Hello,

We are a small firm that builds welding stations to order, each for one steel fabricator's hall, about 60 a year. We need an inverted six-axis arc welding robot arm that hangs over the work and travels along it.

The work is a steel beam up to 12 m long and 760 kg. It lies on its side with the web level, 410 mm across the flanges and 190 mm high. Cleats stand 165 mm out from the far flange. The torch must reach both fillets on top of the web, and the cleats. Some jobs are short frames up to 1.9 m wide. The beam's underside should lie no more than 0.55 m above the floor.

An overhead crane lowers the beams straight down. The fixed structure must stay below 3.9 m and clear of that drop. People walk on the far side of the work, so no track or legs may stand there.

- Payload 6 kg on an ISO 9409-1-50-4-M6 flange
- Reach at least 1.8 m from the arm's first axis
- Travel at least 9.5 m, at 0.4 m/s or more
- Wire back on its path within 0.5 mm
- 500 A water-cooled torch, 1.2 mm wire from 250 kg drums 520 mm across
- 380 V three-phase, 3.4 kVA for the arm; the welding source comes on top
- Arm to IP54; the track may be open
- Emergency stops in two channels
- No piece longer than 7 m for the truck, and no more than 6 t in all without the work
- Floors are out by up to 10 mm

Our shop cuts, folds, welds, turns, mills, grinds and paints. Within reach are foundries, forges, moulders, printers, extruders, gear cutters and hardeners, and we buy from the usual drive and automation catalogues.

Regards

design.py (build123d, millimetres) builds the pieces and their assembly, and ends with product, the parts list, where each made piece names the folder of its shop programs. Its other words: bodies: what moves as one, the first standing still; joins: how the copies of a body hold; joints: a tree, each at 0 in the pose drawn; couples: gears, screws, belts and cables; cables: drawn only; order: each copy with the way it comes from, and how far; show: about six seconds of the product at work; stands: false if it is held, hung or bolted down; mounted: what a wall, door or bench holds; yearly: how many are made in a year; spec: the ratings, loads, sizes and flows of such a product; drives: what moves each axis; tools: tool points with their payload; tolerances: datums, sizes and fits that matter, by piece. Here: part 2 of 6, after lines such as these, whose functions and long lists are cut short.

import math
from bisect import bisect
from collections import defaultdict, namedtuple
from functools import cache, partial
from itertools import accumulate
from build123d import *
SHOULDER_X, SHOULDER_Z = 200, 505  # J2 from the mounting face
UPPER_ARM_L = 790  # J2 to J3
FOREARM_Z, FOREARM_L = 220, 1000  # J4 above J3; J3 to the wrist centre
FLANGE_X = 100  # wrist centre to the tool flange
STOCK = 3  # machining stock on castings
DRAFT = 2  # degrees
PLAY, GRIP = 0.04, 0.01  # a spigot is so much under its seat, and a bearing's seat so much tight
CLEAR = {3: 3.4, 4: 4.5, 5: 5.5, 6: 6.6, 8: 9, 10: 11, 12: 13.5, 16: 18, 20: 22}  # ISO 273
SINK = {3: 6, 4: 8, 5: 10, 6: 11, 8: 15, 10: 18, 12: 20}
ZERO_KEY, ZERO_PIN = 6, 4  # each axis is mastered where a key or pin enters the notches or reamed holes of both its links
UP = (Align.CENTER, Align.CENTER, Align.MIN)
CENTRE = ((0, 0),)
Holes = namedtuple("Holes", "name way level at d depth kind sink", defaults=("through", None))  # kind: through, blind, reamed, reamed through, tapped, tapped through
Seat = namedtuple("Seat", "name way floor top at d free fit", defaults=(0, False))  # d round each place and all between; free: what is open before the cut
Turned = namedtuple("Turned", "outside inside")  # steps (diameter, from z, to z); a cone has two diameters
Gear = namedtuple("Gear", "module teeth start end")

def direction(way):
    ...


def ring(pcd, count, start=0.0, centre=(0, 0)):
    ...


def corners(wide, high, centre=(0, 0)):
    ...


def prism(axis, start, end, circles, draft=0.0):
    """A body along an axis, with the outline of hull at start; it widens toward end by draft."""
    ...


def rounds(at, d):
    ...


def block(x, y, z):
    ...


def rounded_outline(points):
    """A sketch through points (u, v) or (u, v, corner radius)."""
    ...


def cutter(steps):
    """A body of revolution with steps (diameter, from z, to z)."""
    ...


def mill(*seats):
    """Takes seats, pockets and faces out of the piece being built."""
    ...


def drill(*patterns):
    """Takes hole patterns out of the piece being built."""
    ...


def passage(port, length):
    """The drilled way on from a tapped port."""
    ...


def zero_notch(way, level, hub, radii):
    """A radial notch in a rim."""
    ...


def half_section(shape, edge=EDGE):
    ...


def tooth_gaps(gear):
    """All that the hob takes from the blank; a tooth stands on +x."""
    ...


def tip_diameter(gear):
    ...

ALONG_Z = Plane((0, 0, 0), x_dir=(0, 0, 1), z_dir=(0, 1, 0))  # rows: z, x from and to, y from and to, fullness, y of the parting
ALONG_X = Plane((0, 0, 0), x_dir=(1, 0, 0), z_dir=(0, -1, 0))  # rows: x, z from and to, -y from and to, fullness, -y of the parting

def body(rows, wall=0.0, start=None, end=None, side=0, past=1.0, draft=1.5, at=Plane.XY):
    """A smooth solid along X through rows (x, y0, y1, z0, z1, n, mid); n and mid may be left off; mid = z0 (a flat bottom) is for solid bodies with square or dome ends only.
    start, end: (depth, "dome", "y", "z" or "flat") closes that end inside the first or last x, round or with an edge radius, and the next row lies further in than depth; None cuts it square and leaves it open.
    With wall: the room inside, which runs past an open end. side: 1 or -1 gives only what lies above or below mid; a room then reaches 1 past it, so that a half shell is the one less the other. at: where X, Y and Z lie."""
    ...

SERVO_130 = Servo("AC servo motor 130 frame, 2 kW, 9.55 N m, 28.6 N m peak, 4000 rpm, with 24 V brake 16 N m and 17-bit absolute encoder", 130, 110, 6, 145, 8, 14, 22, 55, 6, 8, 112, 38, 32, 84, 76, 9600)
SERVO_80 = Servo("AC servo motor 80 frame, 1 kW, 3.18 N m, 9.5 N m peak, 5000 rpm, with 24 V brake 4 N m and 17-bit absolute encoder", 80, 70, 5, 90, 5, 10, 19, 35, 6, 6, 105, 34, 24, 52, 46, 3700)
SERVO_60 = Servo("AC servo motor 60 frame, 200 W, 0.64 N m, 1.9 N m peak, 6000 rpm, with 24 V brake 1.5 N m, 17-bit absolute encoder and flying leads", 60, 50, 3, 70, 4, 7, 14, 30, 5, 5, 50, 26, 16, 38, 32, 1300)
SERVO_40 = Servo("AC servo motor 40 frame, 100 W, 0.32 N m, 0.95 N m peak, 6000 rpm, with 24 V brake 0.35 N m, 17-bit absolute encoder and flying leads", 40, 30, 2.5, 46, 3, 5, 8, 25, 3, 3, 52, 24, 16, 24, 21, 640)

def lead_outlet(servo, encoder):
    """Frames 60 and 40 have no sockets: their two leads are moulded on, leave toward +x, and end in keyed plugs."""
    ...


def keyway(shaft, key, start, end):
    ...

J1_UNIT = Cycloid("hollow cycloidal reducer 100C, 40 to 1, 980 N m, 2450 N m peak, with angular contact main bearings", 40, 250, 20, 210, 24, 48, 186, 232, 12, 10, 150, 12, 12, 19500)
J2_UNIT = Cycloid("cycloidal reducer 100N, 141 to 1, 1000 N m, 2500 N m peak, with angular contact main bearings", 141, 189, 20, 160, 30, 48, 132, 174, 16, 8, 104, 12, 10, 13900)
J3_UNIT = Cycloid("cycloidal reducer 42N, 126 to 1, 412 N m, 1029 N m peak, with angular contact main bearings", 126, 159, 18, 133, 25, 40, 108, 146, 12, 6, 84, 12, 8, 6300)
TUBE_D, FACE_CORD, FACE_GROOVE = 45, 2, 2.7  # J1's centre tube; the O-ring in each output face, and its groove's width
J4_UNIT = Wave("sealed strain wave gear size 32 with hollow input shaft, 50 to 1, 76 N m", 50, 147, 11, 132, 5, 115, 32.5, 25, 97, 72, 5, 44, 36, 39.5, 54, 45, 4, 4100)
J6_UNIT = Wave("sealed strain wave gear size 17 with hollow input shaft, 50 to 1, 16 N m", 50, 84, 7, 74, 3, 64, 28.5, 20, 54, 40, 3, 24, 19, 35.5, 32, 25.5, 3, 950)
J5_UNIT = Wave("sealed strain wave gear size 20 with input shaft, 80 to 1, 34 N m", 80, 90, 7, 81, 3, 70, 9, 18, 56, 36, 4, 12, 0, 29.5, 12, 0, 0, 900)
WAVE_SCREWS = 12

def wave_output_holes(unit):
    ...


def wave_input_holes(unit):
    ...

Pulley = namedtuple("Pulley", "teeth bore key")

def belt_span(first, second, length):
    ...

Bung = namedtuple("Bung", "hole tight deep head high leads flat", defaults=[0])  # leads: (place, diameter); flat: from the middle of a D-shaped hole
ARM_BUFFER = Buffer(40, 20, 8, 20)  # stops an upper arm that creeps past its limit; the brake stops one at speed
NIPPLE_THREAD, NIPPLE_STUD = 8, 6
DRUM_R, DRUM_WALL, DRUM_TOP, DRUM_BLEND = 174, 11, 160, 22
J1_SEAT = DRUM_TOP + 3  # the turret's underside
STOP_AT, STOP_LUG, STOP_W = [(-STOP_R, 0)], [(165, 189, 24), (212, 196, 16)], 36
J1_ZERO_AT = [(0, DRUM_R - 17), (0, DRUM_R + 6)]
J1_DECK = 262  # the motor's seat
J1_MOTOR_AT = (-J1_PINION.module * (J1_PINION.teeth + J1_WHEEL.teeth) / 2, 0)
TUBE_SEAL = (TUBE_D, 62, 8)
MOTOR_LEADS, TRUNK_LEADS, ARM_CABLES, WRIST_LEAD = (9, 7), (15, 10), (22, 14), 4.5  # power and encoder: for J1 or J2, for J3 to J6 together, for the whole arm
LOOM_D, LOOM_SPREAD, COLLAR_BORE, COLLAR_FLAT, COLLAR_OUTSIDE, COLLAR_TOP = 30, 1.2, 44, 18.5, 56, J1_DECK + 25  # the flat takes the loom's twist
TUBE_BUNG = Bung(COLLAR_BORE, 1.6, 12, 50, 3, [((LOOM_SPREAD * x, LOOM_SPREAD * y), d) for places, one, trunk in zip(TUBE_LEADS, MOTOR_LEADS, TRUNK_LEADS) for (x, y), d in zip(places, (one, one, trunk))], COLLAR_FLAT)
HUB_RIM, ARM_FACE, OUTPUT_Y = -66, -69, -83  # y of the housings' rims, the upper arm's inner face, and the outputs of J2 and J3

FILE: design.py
SHOULDER = (SHOULDER_X, SHOULDER_Z)
J2_SEAT, J2_MOTOR_Y = OUTPUT_Y + J2_UNIT.face, 25
SHOULDER_R, TURRET_WALL = 116, 8
TURRET_ROWS = [(J1_SEAT - STOCK, -174, 174, -174, 174, 2, 0), (200, -173, 180, -173, 173, 2, 0), (270, -156, 216, -132, 158, 2.3, 0), (340, -102, 256, -74, 134, (2.8, 3), 0),
               (410, 16, 288, -62, 112, (3.6, 5), 0), (490, 80, 315, -62, 102, (5, 7), 0), (SHOULDER_Z + SHOULDER_R, 84, 316, -62, 102, (5, 7), 0)]
WINDOW = [(92, 336, 45), (*SHOULDER, 98)]
WELL = [(-168, -56, 30), (-36, -56, 30), (-4, 0, 30), (-36, 56, 30), (-168, 56, 30), (-171, 0, 30)]  # round the J1 motor
J2_STOP, J2_STOP_Y = [(55, 384, 12), (143, 331, 12)], -136  # the rib that both buffers of the upper arm meet
GEAR_ROOM_TOP, GEAR_ROOF, TURRET_FLOOR, SEAL_SEAT, J2_ROOM_END = 242, 252, J1_SEAT + 22, 253, J2_MOTOR_Y - 20
TURRET_SEATS = [Seat("underside", "-Z", J1_SEAT, J1_SEAT - STOCK - 1, CENTRE, 2 * DRUM_R + 10, J1_UNIT.body - 10),
                Seat("J1 zero notch", "-Z", J1_SEAT + ZERO_KEY / 2, J1_SEAT, J1_ZERO_AT, ZERO_KEY),
                Seat("J1 reducer bore", "-Z", J1_SEAT + J1_UNIT.depth + 2, J1_SEAT, CENTRE, J1_UNIT.body, J1_UNIT.body - 12, True),
                Seat("tube seal", "-Z", SEAL_SEAT, GEAR_ROOM_TOP - 1, CENTRE, TUBE_SEAL[1], TUBE_D, True),
                Seat("J1 motor face", "+Z", J1_DECK, J1_DECK + STOCK + 1, corners(118, 112, (J1_MOTOR_AT[0] - 8, 0)), 30),
                Seat("J1 motor pilot", "+Z", J1_DECK - 10, J1_DECK, [J1_MOTOR_AT], SERVO_130.pilot, SERVO_130.pilot - 10, True),
                Seat("rim", "-Y", HUB_RIM, HUB_RIM - STOCK - 1, [SHOULDER], 216, J2_UNIT.flange - 8),
                zero_notch("-Y", HUB_RIM, SHOULDER, (92, 110)),
                Seat("J2 flange recess", "-Y", J2_SEAT, HUB_RIM, [SHOULDER], J2_UNIT.flange + 3, J2_UNIT.body - 10),
                Seat("J2 reducer bore", "-Y", J2_SEAT + J2_UNIT.depth + 2, J2_SEAT, [SHOULDER], J2_UNIT.body, J2_UNIT.body - 12, True),
                Seat("J2 motor face", "+Y", J2_MOTOR_Y, J2_MOTOR_Y + STOCK + 1, [SHOULDER], 178, SERVO_130.pilot - 10),
                Seat("J2 motor pilot", "+Y", J2_ROOM_END - 1, J2_MOTOR_Y, [SHOULDER], SERVO_130.pilot, SERVO_130.pilot - 10, True)]
J1_CASE_HOLES = Holes("J1 reducer screws", "-Z", J1_SEAT, ring(J1_UNIT.pcd, J1_UNIT.count, 180 / J1_UNIT.count), J1_UNIT.screw, 18, "tapped")
J1_MOTOR_HOLES = Holes("J1 motor screws", "+Z", J1_DECK, ring(SERVO_130.pcd, 4, 45, J1_MOTOR_AT), SERVO_130.screw, 14, "tapped")
J2_CASE_HOLES = Holes("J2 reducer screws", "-Y", J2_SEAT, ring(J2_UNIT.pcd, J2_UNIT.count, 180 / J2_UNIT.count, SHOULDER), J2_UNIT.screw, 18, "tapped")
J2_MOTOR_HOLES = Holes("J2 motor screws", "+Y", J2_MOTOR_Y, ring(SERVO_130.pcd, 4, 45, SHOULDER), SERVO_130.screw, 14, "tapped")
TURRET_GREASE = [Holes("J1 grease", "+Z", GEAR_ROOF, [(-8, 44), (-8, -44)], NIPPLE_THREAD, GEAR_ROOF - GEAR_ROOM_TOP, "tapped through"),
                 Holes("J2 grease", "+Y", J2_ROOM_END + 14, ring(147, 2, 180, SHOULDER), NIPPLE_THREAD, 14, "tapped through")]  # inlet and drain, with room for a coupler of 15 beside the motor
TRUNK_CLIP_HOLE = Holes("clip screw", "-Y", J2_STOP_Y, [(72, 374)], 6, 12, "tapped")
TURRET_HOLES = [J1_CASE_HOLES, J1_MOTOR_HOLES, J2_CASE_HOLES, J2_MOTOR_HOLES, *TURRET_GREASE, TRUNK_CLIP_HOLE]


@cache
def turret_skin():
    deck = [(z, J1_MOTOR_AT[0] - 71, J1_MOTOR_AT[0] + 71, -71, 71, 7, 0) for z in (TURRET_FLOOR + 20, J1_DECK - 20, J1_DECK + STOCK)]
    with BuildPart() as skin:
        add(body(TURRET_ROWS, end=(SHOULDER_R, "z"), at=ALONG_Z))
        add(body(deck, start=(20, "flat"), at=ALONG_Z))
        add(prism("Y", HUB_RIM - STOCK, -20, rounds([SHOULDER], 210), DRAFT))
        add(prism("Y", J2_STOP_Y, -30, J2_STOP, DRAFT))
        add([prism("Y", 0, side * STOP_W / 2, STOP_LUG, -DRAFT) for side in (1, -1)])
    return skin.part


def turret_window():
    return prism("Y", J2_MOTOR_Y + STOCK, 170, WINDOW, -1.2)


@cache
def turret_rooms():
    """The hollow under the cowl with its window and well, J1's gear room and J2's gear room."""
    j1_bore, j2_bore, pilot = (d - 2 * STOCK for d in (J1_UNIT.body, J2_UNIT.body, SERVO_130.pilot))
    with BuildPart() as hollow:
        add(body(TURRET_ROWS, TURRET_WALL, end=(SHOULDER_R, "z"), at=ALONG_Z))
        add(prism("Z", J1_SEAT - 10, TURRET_FLOOR, rounds(CENTRE, 4 * DRUM_R)), mode=Mode.SUBTRACT)
        add(prism("Z", J1_SEAT, TURRET_FLOOR + 6, rounds(CENTRE, J1_UNIT.pcd + 24)), mode=Mode.SUBTRACT)
        add(prism("Z", J1_SEAT, GEAR_ROOF, rounds(CENTRE, j1_bore + 20)), mode=Mode.SUBTRACT)
        add(turret_window())
        add(prism("Z", J1_DECK + STOCK, SHOULDER_Z, WELL))
        add(prism("Z", J1_SEAT, J1_DECK + STOCK, rounds(corners(200, 110, (J1_MOTOR_AT[0] - 36, 0)), 32)), mode=Mode.SUBTRACT)
        add(prism("Z", J1_SEAT, J1_DECK + STOCK, rounds(CENTRE, 74)), mode=Mode.SUBTRACT)
        add(prism("Z", J1_SEAT, COLLAR_TOP, rounds(CENTRE, COLLAR_OUTSIDE)), mode=Mode.SUBTRACT)
        add(prism("Y", -STOP_W / 2, STOP_W / 2, STOP_LUG), mode=Mode.SUBTRACT)
        add(prism("Y", -100, J2_SEAT + 28, rounds([SHOULDER], 2 * SHOULDER_R - 10)), mode=Mode.SUBTRACT)
        add(prism("Y", -100, J2_MOTOR_Y + STOCK, rounds([SHOULDER], 174)), mode=Mode.SUBTRACT)
        add([prism("Y", TURRET_GREASE[1].level, J2_MOTOR_Y + STOCK + 1, rounds([at], 18), DRAFT) for at in TURRET_GREASE[1].at])
    with BuildPart() as j1_room:
        add(prism("Z", J1_SEAT - STOCK, GEAR_ROOM_TOP, rounds(CENTRE, j1_bore - 4)))
        add(prism("Z", J1_SEAT + J1_UNIT.depth + 5, J1_DECK + STOCK, rounds([J1_MOTOR_AT], pilot)))
        add(prism("Z", J1_SEAT, J1_DECK + STOCK, rounds(CENTRE, TUBE_D + 5)))
        add(prism("Z", J1_DECK, COLLAR_TOP, rounds(CENTRE, COLLAR_BORE)))
        add(block((-COLLAR_BORE / 2, COLLAR_BORE / 2), (-COLLAR_BORE / 2, -COLLAR_FLAT), (COLLAR_TOP - TUBE_BUNG.deep, COLLAR_TOP)), mode=Mode.SUBTRACT)
    with BuildPart() as j2_room:
        add(prism("Y", HUB_RIM - STOCK, J2_SEAT - STOCK, rounds([SHOULDER], J2_UNIT.flange + 3 - 2 * STOCK)))
        add(prism("Y", HUB_RIM, J2_ROOM_END, rounds([SHOULDER], j2_bore + 1.4)))
        add(prism("Y", HUB_RIM, J2_MOTOR_Y + STOCK, rounds([SHOULDER], pilot)))
    return hollow.part, j1_room.part, j2_room.part


def make_turret():
    with BuildPart() as turret:
        add(turret_skin(), clean=False)
        for room in turret_rooms():
            add(room, mode=Mode.SUBTRACT, clean=False)
        mill(*TURRET_SEATS)
        drill(*TURRET_HOLES)
    return turret.part


# ---------------------------------------------------------------- upper arm
ARM_PARTING, ARM_OUTER, ARM_WALL, ARM_HUBS = -114, -155, 7, (112, 92)
ARM_ROWS = [(-ARM_HUBS[0], -112, 112, -162, -72, 7, ARM_PARTING), (10, -111, 111, -162, -72, 7, ARM_PARTING), (90, -86, 92, -163, -72, 6, ARM_PARTING), (170, -68, 78, -164, -72, 5, ARM_PARTING),
            (400, -60, 70, -162, -73, 5, ARM_PARTING), (620, -58, 68, -160, -72, 5, ARM_PARTING), (715, -74, 80, -160, -72, 6, ARM_PARTING),
            (780, -91, 91, -160, -72, 7, ARM_PARTING), (UPPER_ARM_L + ARM_HUBS[1], -92, 92, -160, -72, 7, ARM_PARTING)]
ARM_ROOM_ROWS = [(116, -65, 73, -155, -80, 5, ARM_PARTING), (170, -59, 69, -156, -80, 5, ARM_PARTING), (400, -53, 63, -155, -80, 5, ARM_PARTING),
                 (620, -51, 61, -153, -79, 5, ARM_PARTING), (690, -60, 68, -153, -79, 5, ARM_PARTING)]
ARM_EYES = [[(-4, 198, 9), (18, 198, 9), (7, 232, 7)], [(-2, 600, 8), (8, 570, 7), (18, 600, 8)]]  # cored through both walls
ARM_ENDS = [((0, 0), J2_UNIT, 166), ((0, UPPER_ARM_L), J3_UNIT, 130)]  # centre, reducer, recess for the screws
ARM_WEB_Y, CAP_T, CAP_RIM, CAP_SCREW = OUTPUT_Y - 22, 2, 24, 4
CLAMP_AT, CLAMP_Y, CLAMP_SCREW = ((-12, 300), (-12, 540), (-12, 600)), -168, 8
BUFFER_Z, BUFFER_X = 150, (-78, 87)
HUB_RELIEF = 5
ARM_PORTS = Holes("grease outlets", "-Y", ARM_WEB_Y + HUB_RELIEF, [hub for hub, _, _ in ARM_ENDS], NIPPLE_THREAD, OUTPUT_Y - ARM_WEB_Y - 2 * HUB_RELIEF, "tapped through")
ARM_SEATS, ARM_OUTPUT_HOLES, CAP_HOLES = [], [], []
for hub, unit, recess in ARM_ENDS:
    ARM_SEATS += [Seat("hub face", "+Y", ARM_FACE, ARM_FACE + STOCK + 1, [hub], recess + 44, unit.body - 4),
                  zero_notch("+Y", ARM_FACE, hub, (recess / 2 + 8, recess / 2 + 23)),
                  Seat("case relief", "+Y", OUTPUT_Y + 5, ARM_FACE, [hub], unit.body + 4, unit.out_pcd - 36),
                  Seat("reducer pilot", "+Y", OUTPUT_Y, OUTPUT_Y + 5, [hub], unit.output, unit.out_pcd - 36, True),
                  Seat("cap face", "-Y", ARM_OUTER, CLAMP_Y - STOCK - 1, [hub], recess + CAP_RIM + 2, recess - 6),
                  Seat("screw seats", "-Y", ARM_WEB_Y, ARM_WEB_Y - STOCK - 1, [hub], unit.out_pcd + 26, unit.out_pcd - 30)]
    ARM_OUTPUT_HOLES.append(Holes("reducer screws", "+Y", OUTPUT_Y, ring(unit.out_pcd, unit.out_count, 0, hub), CLEAR[unit.out_screw], OUTPUT_Y - ARM_WEB_Y))
    CAP_HOLES.append(Holes("cap screws", "-Y", ARM_OUTER, ring(recess + CAP_RIM / 2, 4, 45, hub), CAP_SCREW, 10, "tapped"))
ARM_SEATS += [Seat("clamp pad", "-Y", CLAMP_Y, CLAMP_Y - STOCK - 1, [at], 40) for at in CLAMP_AT]
ARM_SEATS += [Seat("buffer seat", "-Y", ARM_PARTING + 28, ARM_PARTING - 28, [(x + math.copysign(9, x), BUFFER_Z + dz) for dz in (-22, 22)], 18) for x in BUFFER_X]
CLAMP_HOLES = Holes("clamp screws", "-Y", CLAMP_Y, CLAMP_AT, CLAMP_SCREW, 16, "tapped through")
ARM_BUFFER_HOLES = [Holes("buffer", way, x, [(ARM_PARTING, BUFFER_Z)], ARM_BUFFER.stud, 22, "tapped through") for way, x in zip(("-X", "+X"), BUFFER_X)]
ARM_HOLES = [*ARM_OUTPUT_HOLES, *CAP_HOLES, CLAMP_HOLES, ARM_PORTS]


@cache
def arm_skin():
    with BuildPart() as skin:
        add(body(ARM_ROWS, start=(ARM_HUBS[0], "z"), end=(ARM_HUBS[1], "z"), draft=3, at=ALONG_Z))
        for hub, unit, recess in ARM_ENDS:
            add(prism("Y", ARM_FACE + STOCK, ARM_PARTING, rounds([hub], recess + 36), DRAFT))
            add(prism("Y", OUTPUT_Y + 8, ARM_FACE + STOCK, rounds([hub], unit.body - 4), 5), mode=Mode.SUBTRACT)
            add(prism("Y", OUTPUT_Y - HUB_RELIEF, OUTPUT_Y + 9, rounds([hub], unit.out_pcd - 36), 5), mode=Mode.SUBTRACT)
        for at in CLAMP_AT:
            add(prism("Y", CLAMP_Y - STOCK, CLAMP_Y + 14, rounds([at], 30), 8))
        for holes in ARM_BUFFER_HOLES:
            out = direction(holes.way).X
            add(prism("X", holes.level + out * STOCK, holes.level - out * 20, rounds(holes.at, ARM_BUFFER.d), 8))
    return skin.part


@cache
def arm_room():
    with BuildPart() as room:
        add(body(ARM_ROOM_ROWS, start=(12, "flat"), end=(12, "flat"), at=ALONG_Z))
        for eye in ARM_EYES:
            add(prism("Y", ARM_PARTING, ARM_FACE + 22, eye, -1))
            add(prism("Y", ARM_PARTING, ARM_OUTER - 34, eye, -1))
    return room.part


def hub_recess(hub, unit, recess):
    return prism("Y", ARM_WEB_Y - STOCK, CLAMP_Y - STOCK, rounds([hub], recess - 4), DRAFT) + prism("Y", ARM_PORTS.level, ARM_WEB_Y - STOCK - 1, rounds([hub], unit.out_pcd - 30), 5)


def make_upper_arm():
    with BuildPart() as arm:
        add(arm_skin(), clean=False)
        add([arm_room(), *(hub_recess(*end) for end in ARM_ENDS)], mode=Mode.SUBTRACT, clean=False)
        mill(*ARM_SEATS)
        drill(*ARM_HOLES, *ARM_BUFFER_HOLES)
    return arm.part


def hub_cap(recess):
    with BuildPart() as cap:
        with BuildSketch():
            Circle((recess + CAP_RIM) / 2)
            with PolarLocations((recess + CAP_RIM / 2) / 2, 4, 45):
                Circle(CLEAR[CAP_SCREW] / 2, mode=Mode.SUBTRACT)
        extrude(amount=CAP_T)
    return cap.part


def make_shoulder_cap():
    return hub_cap(ARM_ENDS[0][2])


def make_elbow_cap():
    return hub_cap(ARM_ENDS[1][2])


PACK_D = 32  # water-cooled 500 A cable, gas, and water out and back in one sleeve
CLAMP_SIZE, CLAMP_BORE, CLAMP_PITCH = (106, 30, 53), PACK_D, 56
TRUNK_CLIP_D, TRUNK_CLIP_T = 26, 2


def make_hose_clamp():
    """DIN 3015-3 twin clamp, group 5D"""
    with BuildPart() as clamp:
        Box(*CLAMP_SIZE, align=UP)
        fillet(clamp.edges().filter_by(Axis.Z), 4)
        drill(Holes("hoses", "+Y", CLAMP_SIZE[1] / 2, [(side * CLAMP_PITCH / 2, CLAMP_SIZE[2] / 2) for side in (1, -1)], CLAMP_BORE, CLAMP_SIZE[1]),
              Holes("screw", "+Z", CLAMP_SIZE[2], CENTRE, CLEAR[CLAMP_SCREW], CLAMP_SIZE[2]))
    return clamp.part


def clip_eye(d):
    return -d / 2 - 11, d / 2 + TRUNK_CLIP_T


def make_cable_clip(d):
    """DIN 3016-1"""
    eye = [clip_eye(d)]
    with BuildPart() as clip:
        add(prism("X", -7.5, 7.5, rounds(eye, d + 3.6)))
        add(block((-7.5, 7.5), (eye[0][0], 7.5), (0, TRUNK_CLIP_T)))
        drill(Holes("leads", "+X", 7.5, eye, d + 0.2, 15), Holes("screw", "+Z", TRUNK_CLIP_T, CENTRE, CLEAR[TRUNK_CLIP_HOLE.d], TRUNK_CLIP_T))
    return clip.part


# ---------------------------------------------------------------- elbow, J3 and J4
ELBOW_R, J3_SEAT, J3_MOTOR_Y, J3_ROOM_END, J3_POCKET = 102, OUTPUT_Y + J3_UNIT.face, 12, -6, 132
ELBOW_ROWS = [(-ELBOW_R, -102, 102, -62, 62, 6, 0), (10, -101, 103, -62, 62, 6, 0), (60, -84, 116, -62, 62, 5, 0), (100, -34, 136, -60, 60, 4, 0),
              (135, 40, 152, -58, 58, 3.4, 0), (170, 84, 158, -54, 54, 3, 0), (190, 90, 158, -52, 52, 3, 0)]
J4_AXIS = (0, FOREARM_Z)
J4_REAR, J4_MOTOR_X, J4_SEAT, J4_RIM, J4_BARREL = 77, 80, 150, 170, 172
J4_PINION, J4_WHEEL = Gear(1.5, 30, 13.5, 27), Gear(1.5, 66, 0, 13)
J4_MOTOR_TURN = -36  # degrees from +y round the forearm's axis
J4_MOTOR_AT = ring(J4_PINION.module * (J4_PINION.teeth + J4_WHEEL.teeth), 1, J4_MOTOR_TURN, J4_AXIS)[0]
SLEEVE_OUTSIDE, SLEEVE_WALL, SLEEVE_L, GUIDE_D, GUIDE_BORE = 90, 3, 104, 35, 32
GUIDE_SEAL, SEAL_BOSS = (GUIDE_D, 47, 7), 60
ELBOW_WALL, ELBOW_WINDOW = 8, [(88, 70, 9), (102, 106, 12), (50, 106, 10)]
BRACKET_Y, BRACKET_SCREW = 64, 8
BRACKET_AT = [ring(170, 1, turn)[0] for turn in (118, 143, 168)]
# Hose pack and trunk cross the upper arm's plane on a stay beside the J4 barrel, where the arm never comes
HOSE_STAY_X, HOSE_STAY_Y, HOSE_STAY_W, HOSE_STAY_T, HOSE_STAY_BEND = (85, 138), (-168, -78), 40, 8, 10
HOSE_STAY_HOLES = Holes("stay screws", "-Y", HOSE_STAY_Y[1], [(127, FOREARM_Z + side * 10) for side in (1, -1)], 6, 14, "tapped")
STAY_CLAMP_HOLE = Holes("clamp screw", "-X", HOSE_STAY_X[0], [(-150, FOREARM_Z)], CLAMP_SCREW, HOSE_STAY_T, "tapped through")
J4_GREASE = Holes("J4 grease", "-Y", -70, [(106, FOREARM_Z + side * 30) for side in (1, -1)], NIPPLE_THREAD, 12, "tapped")  # inlet and outlet
ELBOW_SEATS = [Seat("rim", "-Y", HUB_RIM, HUB_RIM - STOCK - 1, CENTRE, 190, J3_UNIT.flange - 8),
               zero_notch("-Y", HUB_RIM, (0, 0), (77, 97)), zero_notch("+X", J4_RIM, J4_AXIS, (-71, -91)),
               Seat("stay pad", "-Y", HOSE_STAY_Y[1], -J4_BARREL / 2 - 1, corners(HOSE_STAY_X[1] - HOSE_STAY_X[0] - 10, HOSE_STAY_W - 10, (sum(HOSE_STAY_X) / 2, FOREARM_Z)), 20),
               *(Seat("grease seat", "-Y", J4_GREASE.level, -J4_BARREL / 2, [at], 19) for at in J4_GREASE.at),
               Seat("J3 flange recess", "-Y", J3_SEAT, HUB_RIM, CENTRE, J3_UNIT.flange + 3, J3_UNIT.body - 10),
               Seat("J3 reducer bore", "-Y", J3_SEAT + J3_UNIT.depth + 2, J3_SEAT, CENTRE, J3_UNIT.body, J3_UNIT.body - 10, True),
               Seat("J3 motor face", "+Y", J3_MOTOR_Y, J3_MOTOR_Y + STOCK + 1, CENTRE, J3_POCKET - 8, SERVO_80.pilot - 10),
               Seat("J3 motor pilot", "+Y", J3_ROOM_END - 1, J3_MOTOR_Y, CENTRE, SERVO_80.pilot, SERVO_80.pilot - 10, True),
               *(Seat("bracket pad", "+Y", BRACKET_Y, BRACKET_Y + STOCK + 1, [at], 28) for at in BRACKET_AT),
               Seat("front rim", "+X", J4_RIM, J4_RIM + STOCK + 1, [J4_AXIS], J4_BARREL + 20, J4_UNIT.flange - 8),
               Seat("J4 flange recess", "+X", J4_SEAT, J4_RIM, [J4_AXIS], J4_UNIT.flange + 3, J4_UNIT.body - 10),
               Seat("J4 reducer bore", "+X", J4_SEAT - J4_UNIT.depth - 1, J4_SEAT, [J4_AXIS], J4_UNIT.body, J4_UNIT.body - 10, True),
               Seat("J4 motor face", "-X", J4_MOTOR_X, J4_MOTOR_X - 50, [J4_MOTOR_AT], SLEEVE_OUTSIDE + 0.6),
               Seat("J4 motor pilot", "-X", J4_MOTOR_X + 9, J4_MOTOR_X, [J4_MOTOR_AT], SERVO_60.pilot, 0, True),
               Seat("seal face", "-X", J4_REAR, J4_REAR - STOCK - 1, [J4_AXIS], GUIDE_SEAL[1] + 9, GUIDE_D),
               Seat("guide seal", "-X", J4_REAR + GUIDE_SEAL[2] + 1, J4_REAR, [J4_AXIS], GUIDE_SEAL[1], GUIDE_D, True)]
J3_CASE_HOLES = Holes("J3 reducer screws", "-Y", J3_SEAT, ring(J3_UNIT.pcd, J3_UNIT.count, 180 / J3_UNIT.count), J3_UNIT.screw, 15, "tapped")
J3_MOTOR_HOLES = Holes("J3 motor screws", "+Y", J3_MOTOR_Y, ring(SERVO_80.pcd, 4, 45), SERVO_80.screw, 12, "tapped")
BRACKET_HOLES = Holes("bracket screws", "+Y", BRACKET_Y, BRACKET_AT, BRACKET_SCREW, 18, "tapped")
J4_CASE_HOLES = Holes("J4 reducer screws", "+X", J4_SEAT, ring(J4_UNIT.pcd, WAVE_SCREWS, 15, J4_AXIS), J4_UNIT.screw, 11, "tapped")
J4_MOTOR_HOLES = Holes("J4 motor screws", "-X", J4_MOTOR_X, ring(SERVO_60.pcd, 4, 45 + J4_MOTOR_TURN, J4_MOTOR_AT), SERVO_60.screw, 13, "tapped")
TIE_PCD, TIE_SCREW, TIE_L, TIE_IN = 72, 4, 128, 11
SLEEVE_TIES = Holes("cover screws", "-X", J4_MOTOR_X, ring(TIE_PCD, 2, 90 + J4_MOTOR_TURN, J4_MOTOR_AT), TIE_SCREW, 12, "tapped")
ELBOW_GREASE = Holes("J3 grease", "+Y", J3_MOTOR_Y, [(0, -52)], NIPPLE_THREAD, 19, "tapped through")
ELBOW_HOLES = [J3_CASE_HOLES, J3_MOTOR_HOLES, BRACKET_HOLES, ELBOW_GREASE, J4_CASE_HOLES, J4_MOTOR_HOLES, SLEEVE_TIES, HOSE_STAY_HOLES, passage(J4_GREASE, 29), J4_GREASE]


@cache
def elbow_skin():
    y, z = J4_MOTOR_AT
    barrel = [(J4_REAR - STOCK, 0), (J4_REAR - STOCK, SEAL_BOSS / 2 + 2), (J4_REAR + 3, J4_BARREL / 2 - 12, 14), (J4_REAR + 40, J4_BARREL / 2, 40), (J4_RIM + STOCK, J4_BARREL / 2), (J4_RIM + STOCK, 0)]
    bulge = [(x, z - half, z + half, -y - out, 20, 3, 0) for x, half, out in ((J4_REAR - 5, 52, 50), (110, 52, 50), (J4_RIM - 4, 48, 42))]
    with BuildPart() as skin:
        add(body(ELBOW_ROWS, start=(ELBOW_R, "z"), at=ALONG_Z))
        revolve(Plane.XZ * Pos(0, FOREARM_Z) * rounded_outline(barrel), Axis((0, 0, FOREARM_Z), (1, 0, 0)))
        add(body(bulge, start=(6, "dome"), end=(22, "dome"), at=ALONG_X))
        add(prism("Y", HUB_RIM - STOCK, -20, rounds(CENTRE, 184), DRAFT))
        for at in BRACKET_AT:
            add(prism("Y", BRACKET_Y + STOCK, 30, rounds([at], 22), DRAFT))
        add(prism("Y", J3_MOTOR_Y + STOCK, 80, rounds(CENTRE, J3_POCKET - 2), DRAFT), mode=Mode.SUBTRACT)
    return skin.part


def elbow_window():
    return prism("Y", 0, -85, ELBOW_WINDOW, -1.2)


@cache
def elbow_rooms():
    with BuildPart() as j3_room:
        add(prism("Y", HUB_RIM - STOCK, J3_SEAT - STOCK, rounds(CENTRE, J3_UNIT.flange + 3 - 2 * STOCK)))
        add(prism("Y", HUB_RIM, J3_ROOM_END, rounds(CENTRE, J3_UNIT.body - 2 * STOCK)))
        add(prism("Y", HUB_RIM, J3_MOTOR_Y + STOCK, rounds(CENTRE, SERVO_80.pilot - 2 * STOCK)))
    with BuildPart() as j4_room:
        add(prism("X", J4_RIM + STOCK, J4_SEAT + STOCK, rounds([J4_AXIS], J4_UNIT.flange + 3 - 2 * STOCK)))
        add(prism("X", J4_RIM, J4_REAR + 13, rounds([J4_AXIS], J4_UNIT.body - 2 * STOCK)))
        add(prism("X", J4_RIM, J4_REAR - STOCK, rounds([J4_AXIS], GUIDE_D + 4)))
        add(prism("X", J4_REAR - STOCK, J4_REAR - 14, rounds([J4_AXIS], SEAL_BOSS), -3))
        add(prism("X", J4_MOTOR_X + 8, 124, rounds([J4_MOTOR_AT], SERVO_60.pilot + 4)))
        add(prism("X", J4_MOTOR_X + 21, 129, rounds([J4_MOTOR_AT], 78)))
    with BuildPart() as hollow:
        add(body(ELBOW_ROWS, ELBOW_WALL, start=(ELBOW_R, "z"), at=ALONG_Z))
        add(prism("Y", -80, 80, rounds(CENTRE, 2 * ELBOW_R - 10)), mode=Mode.SUBTRACT)
        add([prism("X", 0, J4_RIM + 20, rounds([at], d)) for at, d in ((J4_AXIS, 150), (J4_MOTOR_AT, SLEEVE_OUTSIDE + 2 * ELBOW_WALL))], mode=Mode.SUBTRACT)
        add(elbow_window())
    return j3_room.part, j4_room.part, hollow.part


def make_elbow():
    with BuildPart() as elbow:
        add(elbow_skin(), clean=False)
        for room in elbow_rooms():
            add(room, mode=Mode.SUBTRACT, clean=False)
        mill(*ELBOW_SEATS)
        drill(*ELBOW_HOLES)
    return elbow.part


J4_PILOT, J4_WEB = 3, 4
J4_GEAR = Turned([(tip_diameter(J4_WHEEL), 0, J4_WHEEL.end)], [(J4_UNIT.input, 0, J4_PILOT), (J4_UNIT.bore, J4_PILOT, J4_PILOT + J4_WEB), (80, J4_PILOT + J4_WEB, J4_WHEEL.end)])
J4_GEAR_HOLES = Holes("input screws", "+Z", J4_PILOT + J4_WEB, wave_input_holes(J4_UNIT).at, CLEAR[J4_UNIT.in_screw], J4_WEB)
J4_PINION_BLANK = Turned([(26, 0, J4_PINION.start), (tip_diameter(J4_PINION), J4_PINION.start, J4_PINION.end)], [(SERVO_60.shaft, 0, J4_PINION.end)])
CAP_END, LEAD_BEND = 8, 3 * WRIST_LEAD
LEAD_PLUG_D, LEAD_PLUG_L, LEAD_THREAD = 14.5, 42, {"d": 12, "pitch": 1, "from": [0, 0, 0], "to": [0, 0, -8]}  # IEC 61076-2, M12
MOTOR_CAP = Turned([(SLEEVE_OUTSIDE - 2 * SLEEVE_WALL - 0.6, -3, 0), (SLEEVE_OUTSIDE, 0, CAP_END)], None)
MOTOR_CAP_HOLES = Holes("tie screws", "+Z", CAP_END, ring(TIE_PCD, 2, 90), CLEAR[TIE_SCREW], CAP_END + 3)
# J4's leads bend once beside the encoder; their plugs pass through these holes before the split grommets go in
CAP_LEAD_HOLES = Holes("leads", "+Z", CAP_END, [(x + LEAD_BEND, -y) for x, y, _ in (lead_outlet(SERVO_60, encoder) for encoder in (0, 1))], 15, CAP_END + 3)
CAP_BUNG = Bung(CAP_LEAD_HOLES.d, 1.2, 8, 19, 2, [((0, 0), WRIST_LEAD)])
STAY_FOOT_HOLES = Holes("foot screws", "+Y", HOSE_STAY_Y[1], HOSE_STAY_HOLES.at, CLEAR[HOSE_STAY_HOLES.d], HOSE_STAY_T)


def make_hose_stay():
    (heel, toe), (tip, sole), thick = HOSE_STAY_X, HOSE_STAY_Y, HOSE_STAY_T
    side = [(toe, sole), (heel, sole, HOSE_STAY_BEND + thick), (heel, tip), (heel + thick, tip), (heel + thick, sole - thick, HOSE_STAY_BEND), (toe, sole - thick)]
    with BuildPart() as stay:
        extrude(Pos(0, 0, FOREARM_Z) * rounded_outline(side), HOSE_STAY_W / 2, both=True)
        drill(STAY_FOOT_HOLES, STAY_CLAMP_HOLE)
    return stay.part


def make_j4_gear():
    with BuildPart() as gear:
        revolve(half_section(J4_GEAR), Axis.Z)
        extrude(tooth_gaps(J4_WHEEL), J4_WHEEL.end - J4_WHEEL.start, dir=(0, 0, 1), mode=Mode.SUBTRACT)
        drill(J4_GEAR_HOLES)
    return gear.part


def make_j4_pinion():
    with BuildPart() as gear:
        revolve(half_section(J4_PINION_BLANK), Axis.Z)
        extrude(tooth_gaps(J4_PINION), J4_PINION.end - J4_PINION.start, dir=(0, 0, 1), mode=Mode.SUBTRACT)
        add(keyway(SERVO_60.shaft, SERVO_60.key, 0, J4_PINION.end), mode=Mode.SUBTRACT)
    return gear.part


def make_motor_sleeve():
    with BuildPart() as sleeve:
        with BuildSketch():
            Circle(SLEEVE_OUTSIDE / 2)
            Circle(SLEEVE_OUTSIDE / 2 - SLEEVE_WALL, mode=Mode.SUBTRACT)
        extrude(amount=SLEEVE_L)
    return sleeve.part


def make_motor_cap():
    with BuildPart() as cap:
        revolve(half_section(MOTOR_CAP), Axis.Z)
        drill(MOTOR_CAP_HOLES, CAP_LEAD_HOLES)
    return cap.part


def lead_grip():
    return [(LEAD_PLUG_D, 0, LEAD_PLUG_L - 12), ((LEAD_PLUG_D - 3, WRIST_LEAD + 3), LEAD_PLUG_L - 12, LEAD_PLUG_L)]

def make_lead_plug():
    with BuildPart() as plug:
        revolve(half_section(Turned([(LEAD_THREAD["d"], LEAD_THREAD["to"][2], 0), *lead_grip()], None)), Axis.Z)
    return plug.part


def make_lead_socket():
    deep = 1 - LEAD_THREAD["to"][2]
    with BuildPart() as socket:
        revolve(half_section(Turned(lead_grip(), [(LEAD_THREAD["d"], 0, deep), (0, deep, LEAD_PLUG_L)])), Axis.Z)
    return socket.part


# ---------------------------------------------------------------- forearm
J4_OUTPUT = J4_SEAT + J4_UNIT.face
NECK_START, NECK_END, NECK_PILOT, NECK_WALL, NECK_PCD, NECK_SCREW = J4_OUTPUT + 14, 360, 124, 7, 148, 6
NECK_L, FORK_PILOT, FORK_PCD, HOSE_BORE, NECK_WEB, NECK_PLAY = NECK_END - NECK_START, 76, 58, 38, 18, 0.1
COLLAR_D, COLLAR_T = 50, 3  # the hose guide's collar, clamped between the roll flange and the reducer
ROLL_FLANGE = Turned([(J4_BARREL - 2, -3, NECK_START - J4_OUTPUT), (NECK_PILOT - NECK_PLAY, NECK_START - J4_OUTPUT, NECK_START - J4_OUTPUT + 4)],
                     [(J4_UNIT.output, -3, 0), (COLLAR_D + 0.5, 0, COLLAR_T), (GUIDE_D - PLAY, COLLAR_T, 10), (90, 10, NECK_START - J4_OUTPUT + 4)])
ROLL_OUTPUT_HOLES = Holes("reducer screws", "+Z", 10, wave_output_holes(J4_UNIT).at, CLEAR[J4_UNIT.out_screw], 10)
ROLL_NECK_HOLES = Holes("neck screws", "+Z", NECK_START - J4_OUTPUT, ring(NECK_PCD, 8, 22.5), NECK_SCREW, NECK_START - J4_OUTPUT + 3, "tapped through")
GUIDE_L = J4_OUTPUT + 10 - J4_REAR + 6
COLLAR_AT = GUIDE_L - 10
HOSE_GUIDE = Turned([(GUIDE_D, 0, COLLAR_AT), (COLLAR_D, COLLAR_AT, COLLAR_AT + COLLAR_T), (GUIDE_D, COLLAR_AT + COLLAR_T, GUIDE_L)], [(GUIDE_BORE, 0, GUIDE_L)])
ROLL_NOTCH = zero_notch("-Z", -3, (0, 0), (-75, -90))
# Beside each pilot a dowel of the neck enters a radial slot, so that J4's notch holds for the fork too
NECK_DOWEL_D, NECK_DOWEL_L, NECK_DOWEL_IN, NECK_DOWEL_R = 6, 16, 10, (NECK_PCD / 2, 32)
NECK_DOWELS = [Holes("dowel", way, level, [(r, 0)], NECK_DOWEL_D, NECK_DOWEL_IN, "reamed") for way, level, r in zip(("-Z", "+Z"), (0, NECK_L + 4), NECK_DOWEL_R)]


def dowel_slot(way, floor, top, r):
    return Seat("dowel slot", way, floor, top, [(r - 1, 0), (r + 1, 0)], NECK_DOWEL_D + PLAY / 2)


ROLL_SLOT = dowel_slot("-Z", NECK_START - J4_OUTPUT + 0.5, ROLL_NOTCH.top, NECK_DOWEL_R[0])
# An insert in each end of the guide grips the wrist's four leads, and keeps them off the steel and off the torch hose, which turns in it
HOSE_D, HOSE_OFFSET, GUIDE_LEADS = 22, 3, ring(25, 12, 225)[:4]
GUIDE_BUNG = Bung(GUIDE_BORE, 0.4, 20, 40, 5, [((0, HOSE_OFFSET), HOSE_D + 0.4), *((at, WRIST_LEAD) for at in GUIDE_LEADS)])
NECK_OUTSIDE = [(J4_BARREL - 2, 0), (J4_BARREL - 3, 14), (150, 46), (118, 100), (97, 146), (90, NECK_L)]  # diameter, z
NECK_INSIDE = [(NECK_PILOT - 2 * STOCK, -STOCK), (116, 60), (103, 100), (82, 146), (78, NECK_L - NECK_WEB)]
NECK_GRIP, SCALLOP_Z, SCALLOP_R = 16, 18, 8
NECK_HOLES = Holes("flange screws", "+Z", SCALLOP_Z, ROLL_NECK_HOLES.at, CLEAR[NECK_SCREW], SCALLOP_Z, sink=(14, SCALLOP_Z - NECK_GRIP))
NECK_FORK_HOLES = Holes("fork screws", "+Z", NECK_L + 4, ring(FORK_PCD, 8, 22.5), CLEAR[NECK_SCREW], NECK_WEB + 4)
NECK_TURNED = Turned([(FORK_PILOT - PLAY, NECK_L, NECK_L + 4)], [(NECK_PILOT, 0, 6), (72, NECK_L - NECK_WEB - 1, NECK_L - NECK_WEB + 3), (HOSE_BORE, NECK_L - NECK_WEB + 3, NECK_L + 4)])


def make_roll_flange():
    with BuildPart() as flange:
        revolve(half_section(ROLL_FLANGE), Axis.Z)
        mill(ROLL_NOTCH, ROLL_SLOT)
        drill(ROLL_OUTPUT_HOLES, ROLL_NECK_HOLES)
    return flange.part


def make_hose_guide():
    with BuildPart() as tube:
        revolve(half_section(HOSE_GUIDE), Axis.Z)
    return tube.part


def neck_skin():
    top = NECK_L + 4 + STOCK
    with BuildPart() as neck:
        with BuildSketch(Plane.XZ):
            with BuildLine():
                outside = Spline(*((d / 2, z) for d, z in NECK_OUTSIDE[1:]), tangents=((-0.1, 1), (-0.1, 1)))
                Polyline(outside @ 1, (NECK_OUTSIDE[-1][0] / 2 - 0.4, top), (0, top), (0, -STOCK), (NECK_OUTSIDE[0][0] / 2, -STOCK), outside @ 0)
            make_face()
        revolve(axis=Axis.Z)
        add([prism("Z", SCALLOP_Z, 90, [(x, y, SCALLOP_R), (1.3 * x, 1.3 * y, SCALLOP_R + 4)], 1.2) for x, y in NECK_HOLES.at], mode=Mode.SUBTRACT)
    return neck.part


def neck_room():
    steps = [((a, b), start, end) for (a, start), (b, end) in zip(NECK_INSIDE, NECK_INSIDE[1:])]
    return cutter([*steps, (HOSE_BORE - 2 * STOCK, NECK_L - NECK_WEB, NECK_L + 4 + STOCK)])


def make_forearm_neck():
    (spigot, start, end), = NECK_TURNED.outside
    with BuildPart() as neck:
        add(neck_skin())
        add(neck_room(), mode=Mode.SUBTRACT)
        split(bisect_by=Plane.XY)
        split(bisect_by=Plane.XY.offset(start), keep=Keep.BOTTOM)
        revolve(half_section(Turned([(spigot, start - 2, end)], None)), Axis.Z)
        for d, low, high in NECK_TURNED.inside:
            add(prism("Z", low, high, rounds(CENTRE, d)), mode=Mode.SUBTRACT)
        drill(NECK_HOLES, NECK_FORK_HOLES, *NECK_DOWELS)
    return neck.part


FORK_FACE, FORK_TIP, FORK_GAP, CHEEK_Y, PAD_Y, COVER_START, COVER_WALL = NECK_END + 0.5, 54, 88, 72, 58, 505, 4
FORK_ROWS = [(FORK_FACE - STOCK, -45, 45, -45, 45, 2, 0), (385, -44, 45, -44, 44, 2, 0), (425, -47, 58, -52, 52, 2.4, 0), (470, -62, 88, -72, 72, 3.6, 0), (520, -78, 114, -91, 91, 5.5, 0),
             (570, -78, 114, -94, 94, 6, 0), (670, -58, 104, -94, 94, 6, 0), (830, -54, 79, -94, 94, 6, 0), (985, -54, 56, -94, 94, 6, 0), (FOREARM_L + FORK_TIP, -54, 54, -94, 94, 6, 0)]
FORK_ROOM_ROWS = [(382, -19, 19, -19, 19, 2, 0), (410, -33, 40, -36, 36, 2.2, 0), (470, -54, 80, -64, 64, 3.6, 0), (490, -61, 92, -71, 71, 4.4, 0), (520, -69, 105, -51, 51, 6, 0), (570, -70, 106, -51, 51, 6, 0), (664, -51, 97, -51, 51, 6, 0)]
FORK_SLOT = [(545, -110), (1120, -110), (1120, 150), (676, 150), (668, 14, 50)]  # between the cheeks, where the hose comes out
HOSE_EXIT = ((570, 0, -22), (670, 0, -56), 44)
HOSE_BOOT, BOOT_AT = Bung(HOSE_EXIT[2], 2, 36, (48, 28), 30, [((0, 0), HOSE_D + 0.4)]), 64  # the hose slides in it; its place along the exit
WRIST_AT = (FOREARM_L, 0)
J5_PULLEYS, J6_PULLEYS = (Pulley(36, SERVO_60.shaft, SERVO_60.key), Pulley(36, J5_UNIT.shaft, 4)), (Pulley(30, SERVO_40.shaft, SERVO_40.key), Pulley(24, 12, 4))
J5_BELT, J6_BELT, WRIST_MOTOR_Z, PULLEY_Y = 900, 981, 52, 67.5
J5_MOTOR_AT, J6_MOTOR_AT = ((FOREARM_L - math.sqrt(belt_span(*pulleys, belt) ** 2 - WRIST_MOTOR_Z ** 2), WRIST_MOTOR_Z) for pulleys, belt in ((J5_PULLEYS, J5_BELT), (J6_PULLEYS, J6_BELT)))
MOTOR_PLATE_T, MOTOR_PLATE_SCREW, TENSION, SLACK = 5, 4, 2, 6  # a motor slides out to tension its belt, and in to let it over the flanges
SLOT_SHIFT = (SLACK - TENSION) / 2
WRIST_MOTORS = [("-Y", SERVO_60, J5_MOTOR_AT), ("+Y", SERVO_40, J6_MOTOR_AT)]
SUPPORT_BEARING, SUPPORT_Y = (40, 62, 12), 50  # 6908
CHEEK_POCKET = [(544, -46, 14), (660, -30, 14), (660, 74, 14), (544, 82, 14)]
CHEEK_WALL, CHEEK_WELL = 7, [(714, -32, 14), (912, -31, 14), (912, 43, 14), (714, 74, 14)]  # the rims are about as thick as the web
COVER_STOCK = 0.3  # the joint face is ground
# A wrist motor's leads come out by a hatch in the cheek that faces its encoder. They are plugged under that cheek's cover, in a clip, with a loop to spare
HATCH_X, HATCH_Z, HATCH_SIZE = (565, 615), -12, (60, 40)
LEAD_CLIP_AT, LEAD_CLIP_SIZE, LEAD_CLIP_PITCH = (800, 7), (14, 44, 18), 24
LEAD_CLIP_HOLES = [Holes("clip screw", way, side * (FORK_GAP / 2 + CHEEK_WALL), [LEAD_CLIP_AT], 4, CHEEK_WALL, "tapped through") for way, side in (("-Y", -1), ("+Y", 1))]
COVER_SCREWS, COVER_SCREW, COVER_GRIP = ((520, -60), (520, 97), (690, -45), (690, 88), (936, -42), (936, 50)), 4, 8


def plate_screws(servo, centre=(0, 0)):
    return corners(servo.frame + 22, servo.frame - 18, centre)


FORK_SEATS = [Seat("end face", "-X", FORK_FACE, FORK_FACE - STOCK - 1, CENTRE, 108, HOSE_BORE - 4), Seat("neck pilot", "-X", NECK_END + 4, FORK_FACE, CENTRE, FORK_PILOT, HOSE_BORE - 4, True),
              dowel_slot("-X", NECK_END + 5 + NECK_DOWEL_L - NECK_DOWEL_IN, NECK_END + 4, NECK_DOWEL_R[1])]
FORK_HOLES = [Holes("neck screws", "-X", NECK_END + 4, ring(FORK_PCD, 8, 22.5), NECK_SCREW, 14, "tapped")]
MOTOR_PLATE_HOLES, COVER_HOLES = [], []
for way, servo, at in WRIST_MOTORS:
    side = direction(way).Y
    FORK_SEATS += [Seat("cover face", way, side * CHEEK_Y, side * 96, corners(FOREARM_L + FORK_TIP - COVER_START - 10, 190, ((FOREARM_L + FORK_TIP + COVER_START + 10) / 2, 18)), 20),
                   Seat("motor pad", way, side * PAD_Y, side * CHEEK_Y, corners(servo.frame + 22 + SLACK + TENSION, servo.frame - 12, (at[0] + SLOT_SHIFT, at[1])), 20)]
    MOTOR_PLATE_HOLES.append(Holes("motor plate screws", way, side * PAD_Y, plate_screws(servo, (at[0] + SLOT_SHIFT, at[1])), MOTOR_PLATE_SCREW, 8, "tapped through"))
    COVER_HOLES.append(Holes("cover screws", way, side * CHEEK_Y, COVER_SCREWS, COVER_SCREW, 10, "tapped"))
FORK_SEATS += [Seat("J5 flange recess", "-Y", -PAD_Y, -CHEEK_Y, [WRIST_AT], J5_UNIT.flange + 2, J5_UNIT.body - 10),
               Seat("J5 reducer bore", "-Y", 2 - FORK_GAP / 2, -PAD_Y, [WRIST_AT], J5_UNIT.body, J5_UNIT.body - 10, True),
               Seat("bearing recess", "+Y", SUPPORT_Y + 14, CHEEK_Y, [WRIST_AT], 80, SUPPORT_BEARING[1] - 10),
               Seat("bearing seat", "+Y", FORK_GAP / 2 - 2, SUPPORT_Y + 14, [WRIST_AT], SUPPORT_BEARING[1], SUPPORT_BEARING[1] - 10, True),  # H7: the outer ring floats, as the reducer's bearing locates the wrist
               *(Seat("puller slot", "+Y", SUPPORT_Y - 3, SUPPORT_Y + 14, [at], 14) for at in ring(SUPPORT_BEARING[1] + 2, 2, 0, WRIST_AT))]
J5_CASE_HOLES = Holes("J5 reducer screws", "-Y", -PAD_Y, ring(J5_UNIT.pcd, WAVE_SCREWS, 15, WRIST_AT), J5_UNIT.screw, 8, "tapped")
J5_ZERO_R = 36.5
FORK_HOLES += [*MOTOR_PLATE_HOLES, *COVER_HOLES, *LEAD_CLIP_HOLES, J5_CASE_HOLES]
FORK_ZERO = Holes("zero pin", "+Y", SUPPORT_Y + 14, [(FOREARM_L, J5_ZERO_R)], ZERO_PIN, SUPPORT_Y + 14 - FORK_GAP / 2, "reamed through")


@cache
def forearm_skin(wall=0):
    rows = [(*row[:5], row[5] * 1.12, row[6]) for row in FORK_ROWS] if wall else FORK_ROWS  # squarer inside, for an even wall
    return body(rows, wall, end=(FORK_TIP, "z"), at=ALONG_X)


@cache
def fork_skin():
    with BuildPart() as skin:
        add(forearm_skin())
        for side in (1, -1):
            beyond = [(COVER_START + STOCK, side * (CHEEK_Y + STOCK)), (1200, side * (CHEEK_Y + STOCK)), (1200, side * 120), (COVER_START + 1, side * 120)]
            extrude(rounded_outline(beyond), 200, both=True, mode=Mode.SUBTRACT)
            add(prism("Y", side * (PAD_Y + STOCK), side * 80, CHEEK_POCKET, 5), mode=Mode.SUBTRACT)
            add(prism("Y", side * (FORK_GAP / 2 + CHEEK_WALL), side * 80, CHEEK_WELL, DRAFT), mode=Mode.SUBTRACT)
    return skin.part


@cache
def fork_room():
    start, end, d = HOSE_EXIT
    with BuildPart() as room:
        add(body(FORK_ROOM_ROWS, at=ALONG_X))
        add(forearm_skin(CHEEK_WALL + 1) & prism("X", 476, COVER_START - 5, rounds(corners(200, 100, (0, 18)), 20)))
        extrude(Plane.XZ * Pos(-9, 2) * rounded_outline(FORK_SLOT), 80, both=True, mode=Mode.SUBTRACT)
        extrude(Plane.XZ * rounded_outline(FORK_SLOT), FORK_GAP / 2, both=True)
        add(prism("X", FORK_FACE - STOCK, 400, rounds(CENTRE, HOSE_BORE + 1)))
        add(Solid.make_cylinder(d / 2, math.dist(start, end), Plane(start, z_dir=Vector(end) - Vector(start))))
        for (way, servo, at), bore, hatch in zip(WRIST_MOTORS, (J5_UNIT.body, SUPPORT_BEARING[1]), HATCH_X):
            side = direction(way).Y
            add(prism("Y", side * 30, side * (CHEEK_Y + STOCK), rounds(corners(HATCH_SIZE[0] - 20, HATCH_SIZE[1] - 20, (hatch, HATCH_Z)), 20)))
            add(prism("Y", side * 30, side * (CHEEK_Y + STOCK), rounds(corners(servo.frame - 8 + SLACK + TENSION, servo.frame - 6, (at[0] + SLOT_SHIFT, at[1])), 10)))
            add(prism("Y", side * 30, side * (CHEEK_Y + STOCK), rounds([WRIST_AT], bore - 2 * STOCK)))
    return room.part


def make_forearm_fork():
    with BuildPart() as fork:
        add(fork_skin(), clean=False)
        add(fork_room(), mode=Mode.SUBTRACT, clean=False)
        mill(*FORK_SEATS)
        drill(*FORK_HOLES, FORK_ZERO)
    return fork.part


def cover_holes(way):
    side = direction(way).Y
    return Holes("cover screws", way, side * 95, COVER_SCREWS, CLEAR[COVER_SCREW], 95 - CHEEK_Y, sink=(SINK[COVER_SCREW], 95 - CHEEK_Y - COVER_GRIP))


def beyond_joint(start):
    """All that lies outside the cover's joint face, with its stock."""
    return Solid.extrude(Pos(0, 0, -200) * rounded_outline([(start, CHEEK_Y - COVER_STOCK), (1200, CHEEK_Y - COVER_STOCK), (1200, 120), (start + 2, 120)]), (0, 0, 400))


def cover_skin():
    return forearm_skin() & beyond_joint(COVER_START + 1)


def cover_room():
    with BuildPart() as room:
        add(forearm_skin(COVER_WALL) & beyond_joint(COVER_START + 1 + COVER_WALL))
        for x, z in COVER_SCREWS:
            add(prism("Y", CHEEK_Y - 2 * STOCK, 96, [(x, z, 7), (x, z + math.copysign(12, z), 7)], DRAFT), mode=Mode.SUBTRACT)
    return room.part


@cache
def make_left_cover():
    with BuildPart() as cover:
        add(cover_skin())
        add(cover_room(), mode=Mode.SUBTRACT)
        add(prism("Y", CHEEK_Y - 2 * STOCK, CHEEK_Y, rounds(corners(600, 240, (780, 18)), 20)), mode=Mode.SUBTRACT)
        drill(cover_holes("+Y"))
    return cover.part


def make_right_cover():
    left = make_left_cover()
    with BuildPart() as cover:
        add(left)
        mirror(about=Plane.XZ, mode=Mode.REPLACE)
    return cover.part


def motor_plate_holes(servo):
    return Holes("motor screws", "+Z", MOTOR_PLATE_T, ring(servo.pcd, 4, 45), servo.screw, MOTOR_PLATE_T, "tapped through")


def motor_plate(servo):
    with BuildPart() as plate:
        with BuildSketch():
            RectangleRounded(servo.frame + 42, servo.frame + 4, 9)
            Circle(servo.pilot / 2 + 0.2, mode=Mode.SUBTRACT)
            with Locations(*plate_screws(servo)):
                SlotCenterToCenter(SLACK + TENSION, CLEAR[MOTOR_PLATE_SCREW] + 0.3, mode=Mode.SUBTRACT)
        extrude(amount=MOTOR_PLATE_T)
        drill(motor_plate_holes(servo))
    return plate.part


def make_j5_motor_plate():
    return motor_plate(SERVO_60)


def make_j6_motor_plate():
    return motor_plate(SERVO_40)


def make_lead_clip():
    long, _, high = LEAD_CLIP_SIZE
    eyes = [(side * LEAD_CLIP_PITCH / 2, high / 2) for side in (1, -1)]
    with BuildPart() as clip:
        Box(*LEAD_CLIP_SIZE, align=UP)
        drill(Holes("couplings", "+X", long / 2, eyes, LEAD_PLUG_D, long), Holes("screw", "+Z", high, CENTRE, CLEAR[LEAD_CLIP_HOLES[0].d], high))
        with Locations(*((0, y, high) for y, _ in eyes)):
            Box(long, LEAD_PLUG_D - 2.5, high, mode=Mode.SUBTRACT)
    return clip.part


# ---------------------------------------------------------------- wrist, J5 and J6
WRIST_W, WRIST_REAR, WRIST_ROUND, WRIST_NOSE, J6_SEAT = 84, -40, 30, 38, 62
J5_OUTPUT, J6_OUTPUT = J5_UNIT.face - PAD_Y, J6_SEAT + J6_UNIT.face
TRUNNION_PILOT, TRUNNION_PCD, TRUNNION_Y, STEM_D = 46, 54, 32, 17
PINION_BEARING = (12, 24, 6)  # 6901
TROUGH_X, TROUGH_W, TROUGH_H, TROUGH_WALL, TROUGH_L = 11, 30, 40, 2, 80  # the torch hose bends in it, close to the axis of J5
WRIST_OUTLINE = corners(120, WRIST_W - 2 * WRIST_ROUND, (WRIST_REAR + WRIST_ROUND + 60, 0))
WRIST_SEATS = [Seat("reducer bore", "+X", J6_SEAT - J6_UNIT.depth - 1, J6_SEAT, CENTRE, J6_UNIT.body, 0, True),
               Seat("gear room", "+X", -20, J6_SEAT - J6_UNIT.depth - 1, CENTRE, 58),
               Seat("trunnion seat", "+Y", 12, WRIST_W / 2, CENTRE, TRUNNION_PILOT, 0, True),
               Seat("screw seats", "+Y", J5_OUTPUT + 7, 12, CENTRE, TRUNNION_PILOT - 1),
               Seat("hose slot", "-X", TROUGH_X, WRIST_REAR - 1, [(0, side * WRIST_W / 2) for side in (-1, 1)], TROUGH_W + 0.4),
               Seat("J5 pilot", "-Y", J5_OUTPUT, -WRIST_W / 2, CENTRE, J5_UNIT.output, 0, True)]
J6_CASE_HOLES = Holes("J6 reducer screws", "+X", J6_SEAT, ring(J6_UNIT.pcd, WAVE_SCREWS, 15), J6_UNIT.screw, 8, "tapped")
J5_OUTPUT_HOLES = Holes("J5 reducer screws", "-Y", J5_OUTPUT, wave_output_holes(J5_UNIT).at, CLEAR[J5_UNIT.out_screw], 7)
TRUNNION_HOLES = Holes("trunnion screws", "+Y", WRIST_W / 2, ring(TRUNNION_PCD, 6), 3, 8, "tapped")
SWIVEL_HOLES = Holes("swivel screws", "-X", TROUGH_X, ring(70, 2, 90), 4, 10, "tapped")
WRIST_GREASE = [Holes("J6 grease", way, side * WRIST_W / 2, [(24, -side * 14)], NIPPLE_THREAD, 11, "tapped") for way, side in (("-Z", -1), ("+Z", 1))]  # inlet and outlet
WRIST_ZERO = [Holes("J5 zero pin", "+Y", WRIST_W / 2, [(0, J5_ZERO_R)], ZERO_PIN, 8, "reamed"), Holes("J6 zero gauge", "+Z", (WRIST_W - 1) / 2, [(46, 0)], ZERO_PIN, 5, "reamed")]
WRIST_HOLES = [J6_CASE_HOLES, J5_OUTPUT_HOLES, TRUNNION_HOLES, SWIVEL_HOLES, *(passage(port, 20) for port in WRIST_GREASE), *WRIST_GREASE, *WRIST_ZERO]
TROUGH_HOLES = [Holes("swivel screws", "+X", TROUGH_X, SWIVEL_HOLES.at, CLEAR[SWIVEL_HOLES.d], TROUGH_WALL), Holes("stem", "+X", TROUGH_X, CENTRE, STEM_D + 0.5, TROUGH_WALL)]
TRUNNION = Turned([(TRUNNION_PILOT - PLAY, TRUNNION_Y, WRIST_W / 2), (SUPPORT_BEARING[1] - 1, WRIST_W / 2, WRIST_W / 2 + 4), (45, WRIST_W / 2 + 4, SUPPORT_Y), (SUPPORT_BEARING[0] + GRIP, SUPPORT_Y, 64)],
                  [(PINION_BEARING[1] - GRIP, TRUNNION_Y, TRUNNION_Y + PINION_BEARING[2]), (21, TRUNNION_Y + PINION_BEARING[2], 64 - PINION_BEARING[2]), (PINION_BEARING[1] - GRIP, 64 - PINION_BEARING[2], 64)])
TRUNNION_FLANGE_HOLES = Holes("flange screws", "+Z", WRIST_W / 2 + 4, TRUNNION_HOLES.at, CLEAR[3], 4)
# ISO 9409-1-50-4-M6
TOOL_D, TOOL_PCD, TOOL_SCREW, TOOL_RECESS, TOOL_T = 63, 50, 6, 31.5, FLANGE_X - J6_OUTPUT
STEM_SEAL, STEM_SEAL_Z = (STEM_D, 26, 6), 5  # shuts the gear room round the swivel's stem
TOOL_FLANGE = Turned([(TOOL_D, -2.5, TOOL_T)], [(J6_UNIT.output, -2.5, 0), (J6_UNIT.bore, 0, STEM_SEAL_Z), (STEM_SEAL[1], STEM_SEAL_Z, TOOL_T - 6), (TOOL_RECESS, TOOL_T - 6, TOOL_T)])
TOOL_OUTPUT_HOLES = Holes("reducer screws", "+Z", TOOL_T, [at for k, at in enumerate(wave_output_holes(J6_UNIT).at) if k % 3], CLEAR[3], TOOL_T, sink=(SINK[3], TOOL_T - 7))
TOOL_HOLES = Holes("tool screws", "+Z", TOOL_T, ring(TOOL_PCD, 4, 45), TOOL_SCREW, 10, "tapped")
TOOL_PIN = Holes("pin", "+Z", TOOL_T, ring(TOOL_PCD, 1), 6, 7, "reamed")
TOOL_ZERO = Holes("zero gauge", "+Y", TOOL_D / 2, [(0, TOOL_T / 2)], ZERO_PIN, 5, "reamed")  # a bar with two pins bridges to the wrist housing


def make_wrist_housing():
    with BuildPart() as housing:
        add(prism("Y", -WRIST_W / 2, WRIST_W / 2, rounds(WRIST_OUTLINE, 2 * WRIST_ROUND)))
        split(bisect_by=Plane.YZ.offset(WRIST_NOSE), keep=Keep.BOTTOM)
        add(prism("X", WRIST_NOSE, J6_SEAT, rounds(CENTRE, WRIST_W - 1)))
        mill(*WRIST_SEATS)
        drill(*WRIST_HOLES)
    return housing.part


def make_hose_trough():
    """Lines the slot in the wrist; bedded in sealant, it shuts the gear room."""
    with BuildPart() as trough:
        add(block((TROUGH_X - TROUGH_H, TROUGH_X), (-TROUGH_W / 2, TROUGH_W / 2), (-TROUGH_L / 2, TROUGH_L / 2)))
        offset(amount=-TROUGH_WALL, openings=[trough.faces().sort_by(Axis.X)[0], *trough.faces().filter_by(Axis.Z)])
        drill(*TROUGH_HOLES)
    return trough.part


def make_trunnion():
    with BuildPart() as trunnion:
        revolve(half_section(TRUNNION), Axis.Z)
        drill(TRUNNION_FLANGE_HOLES)
    return trunnion.part
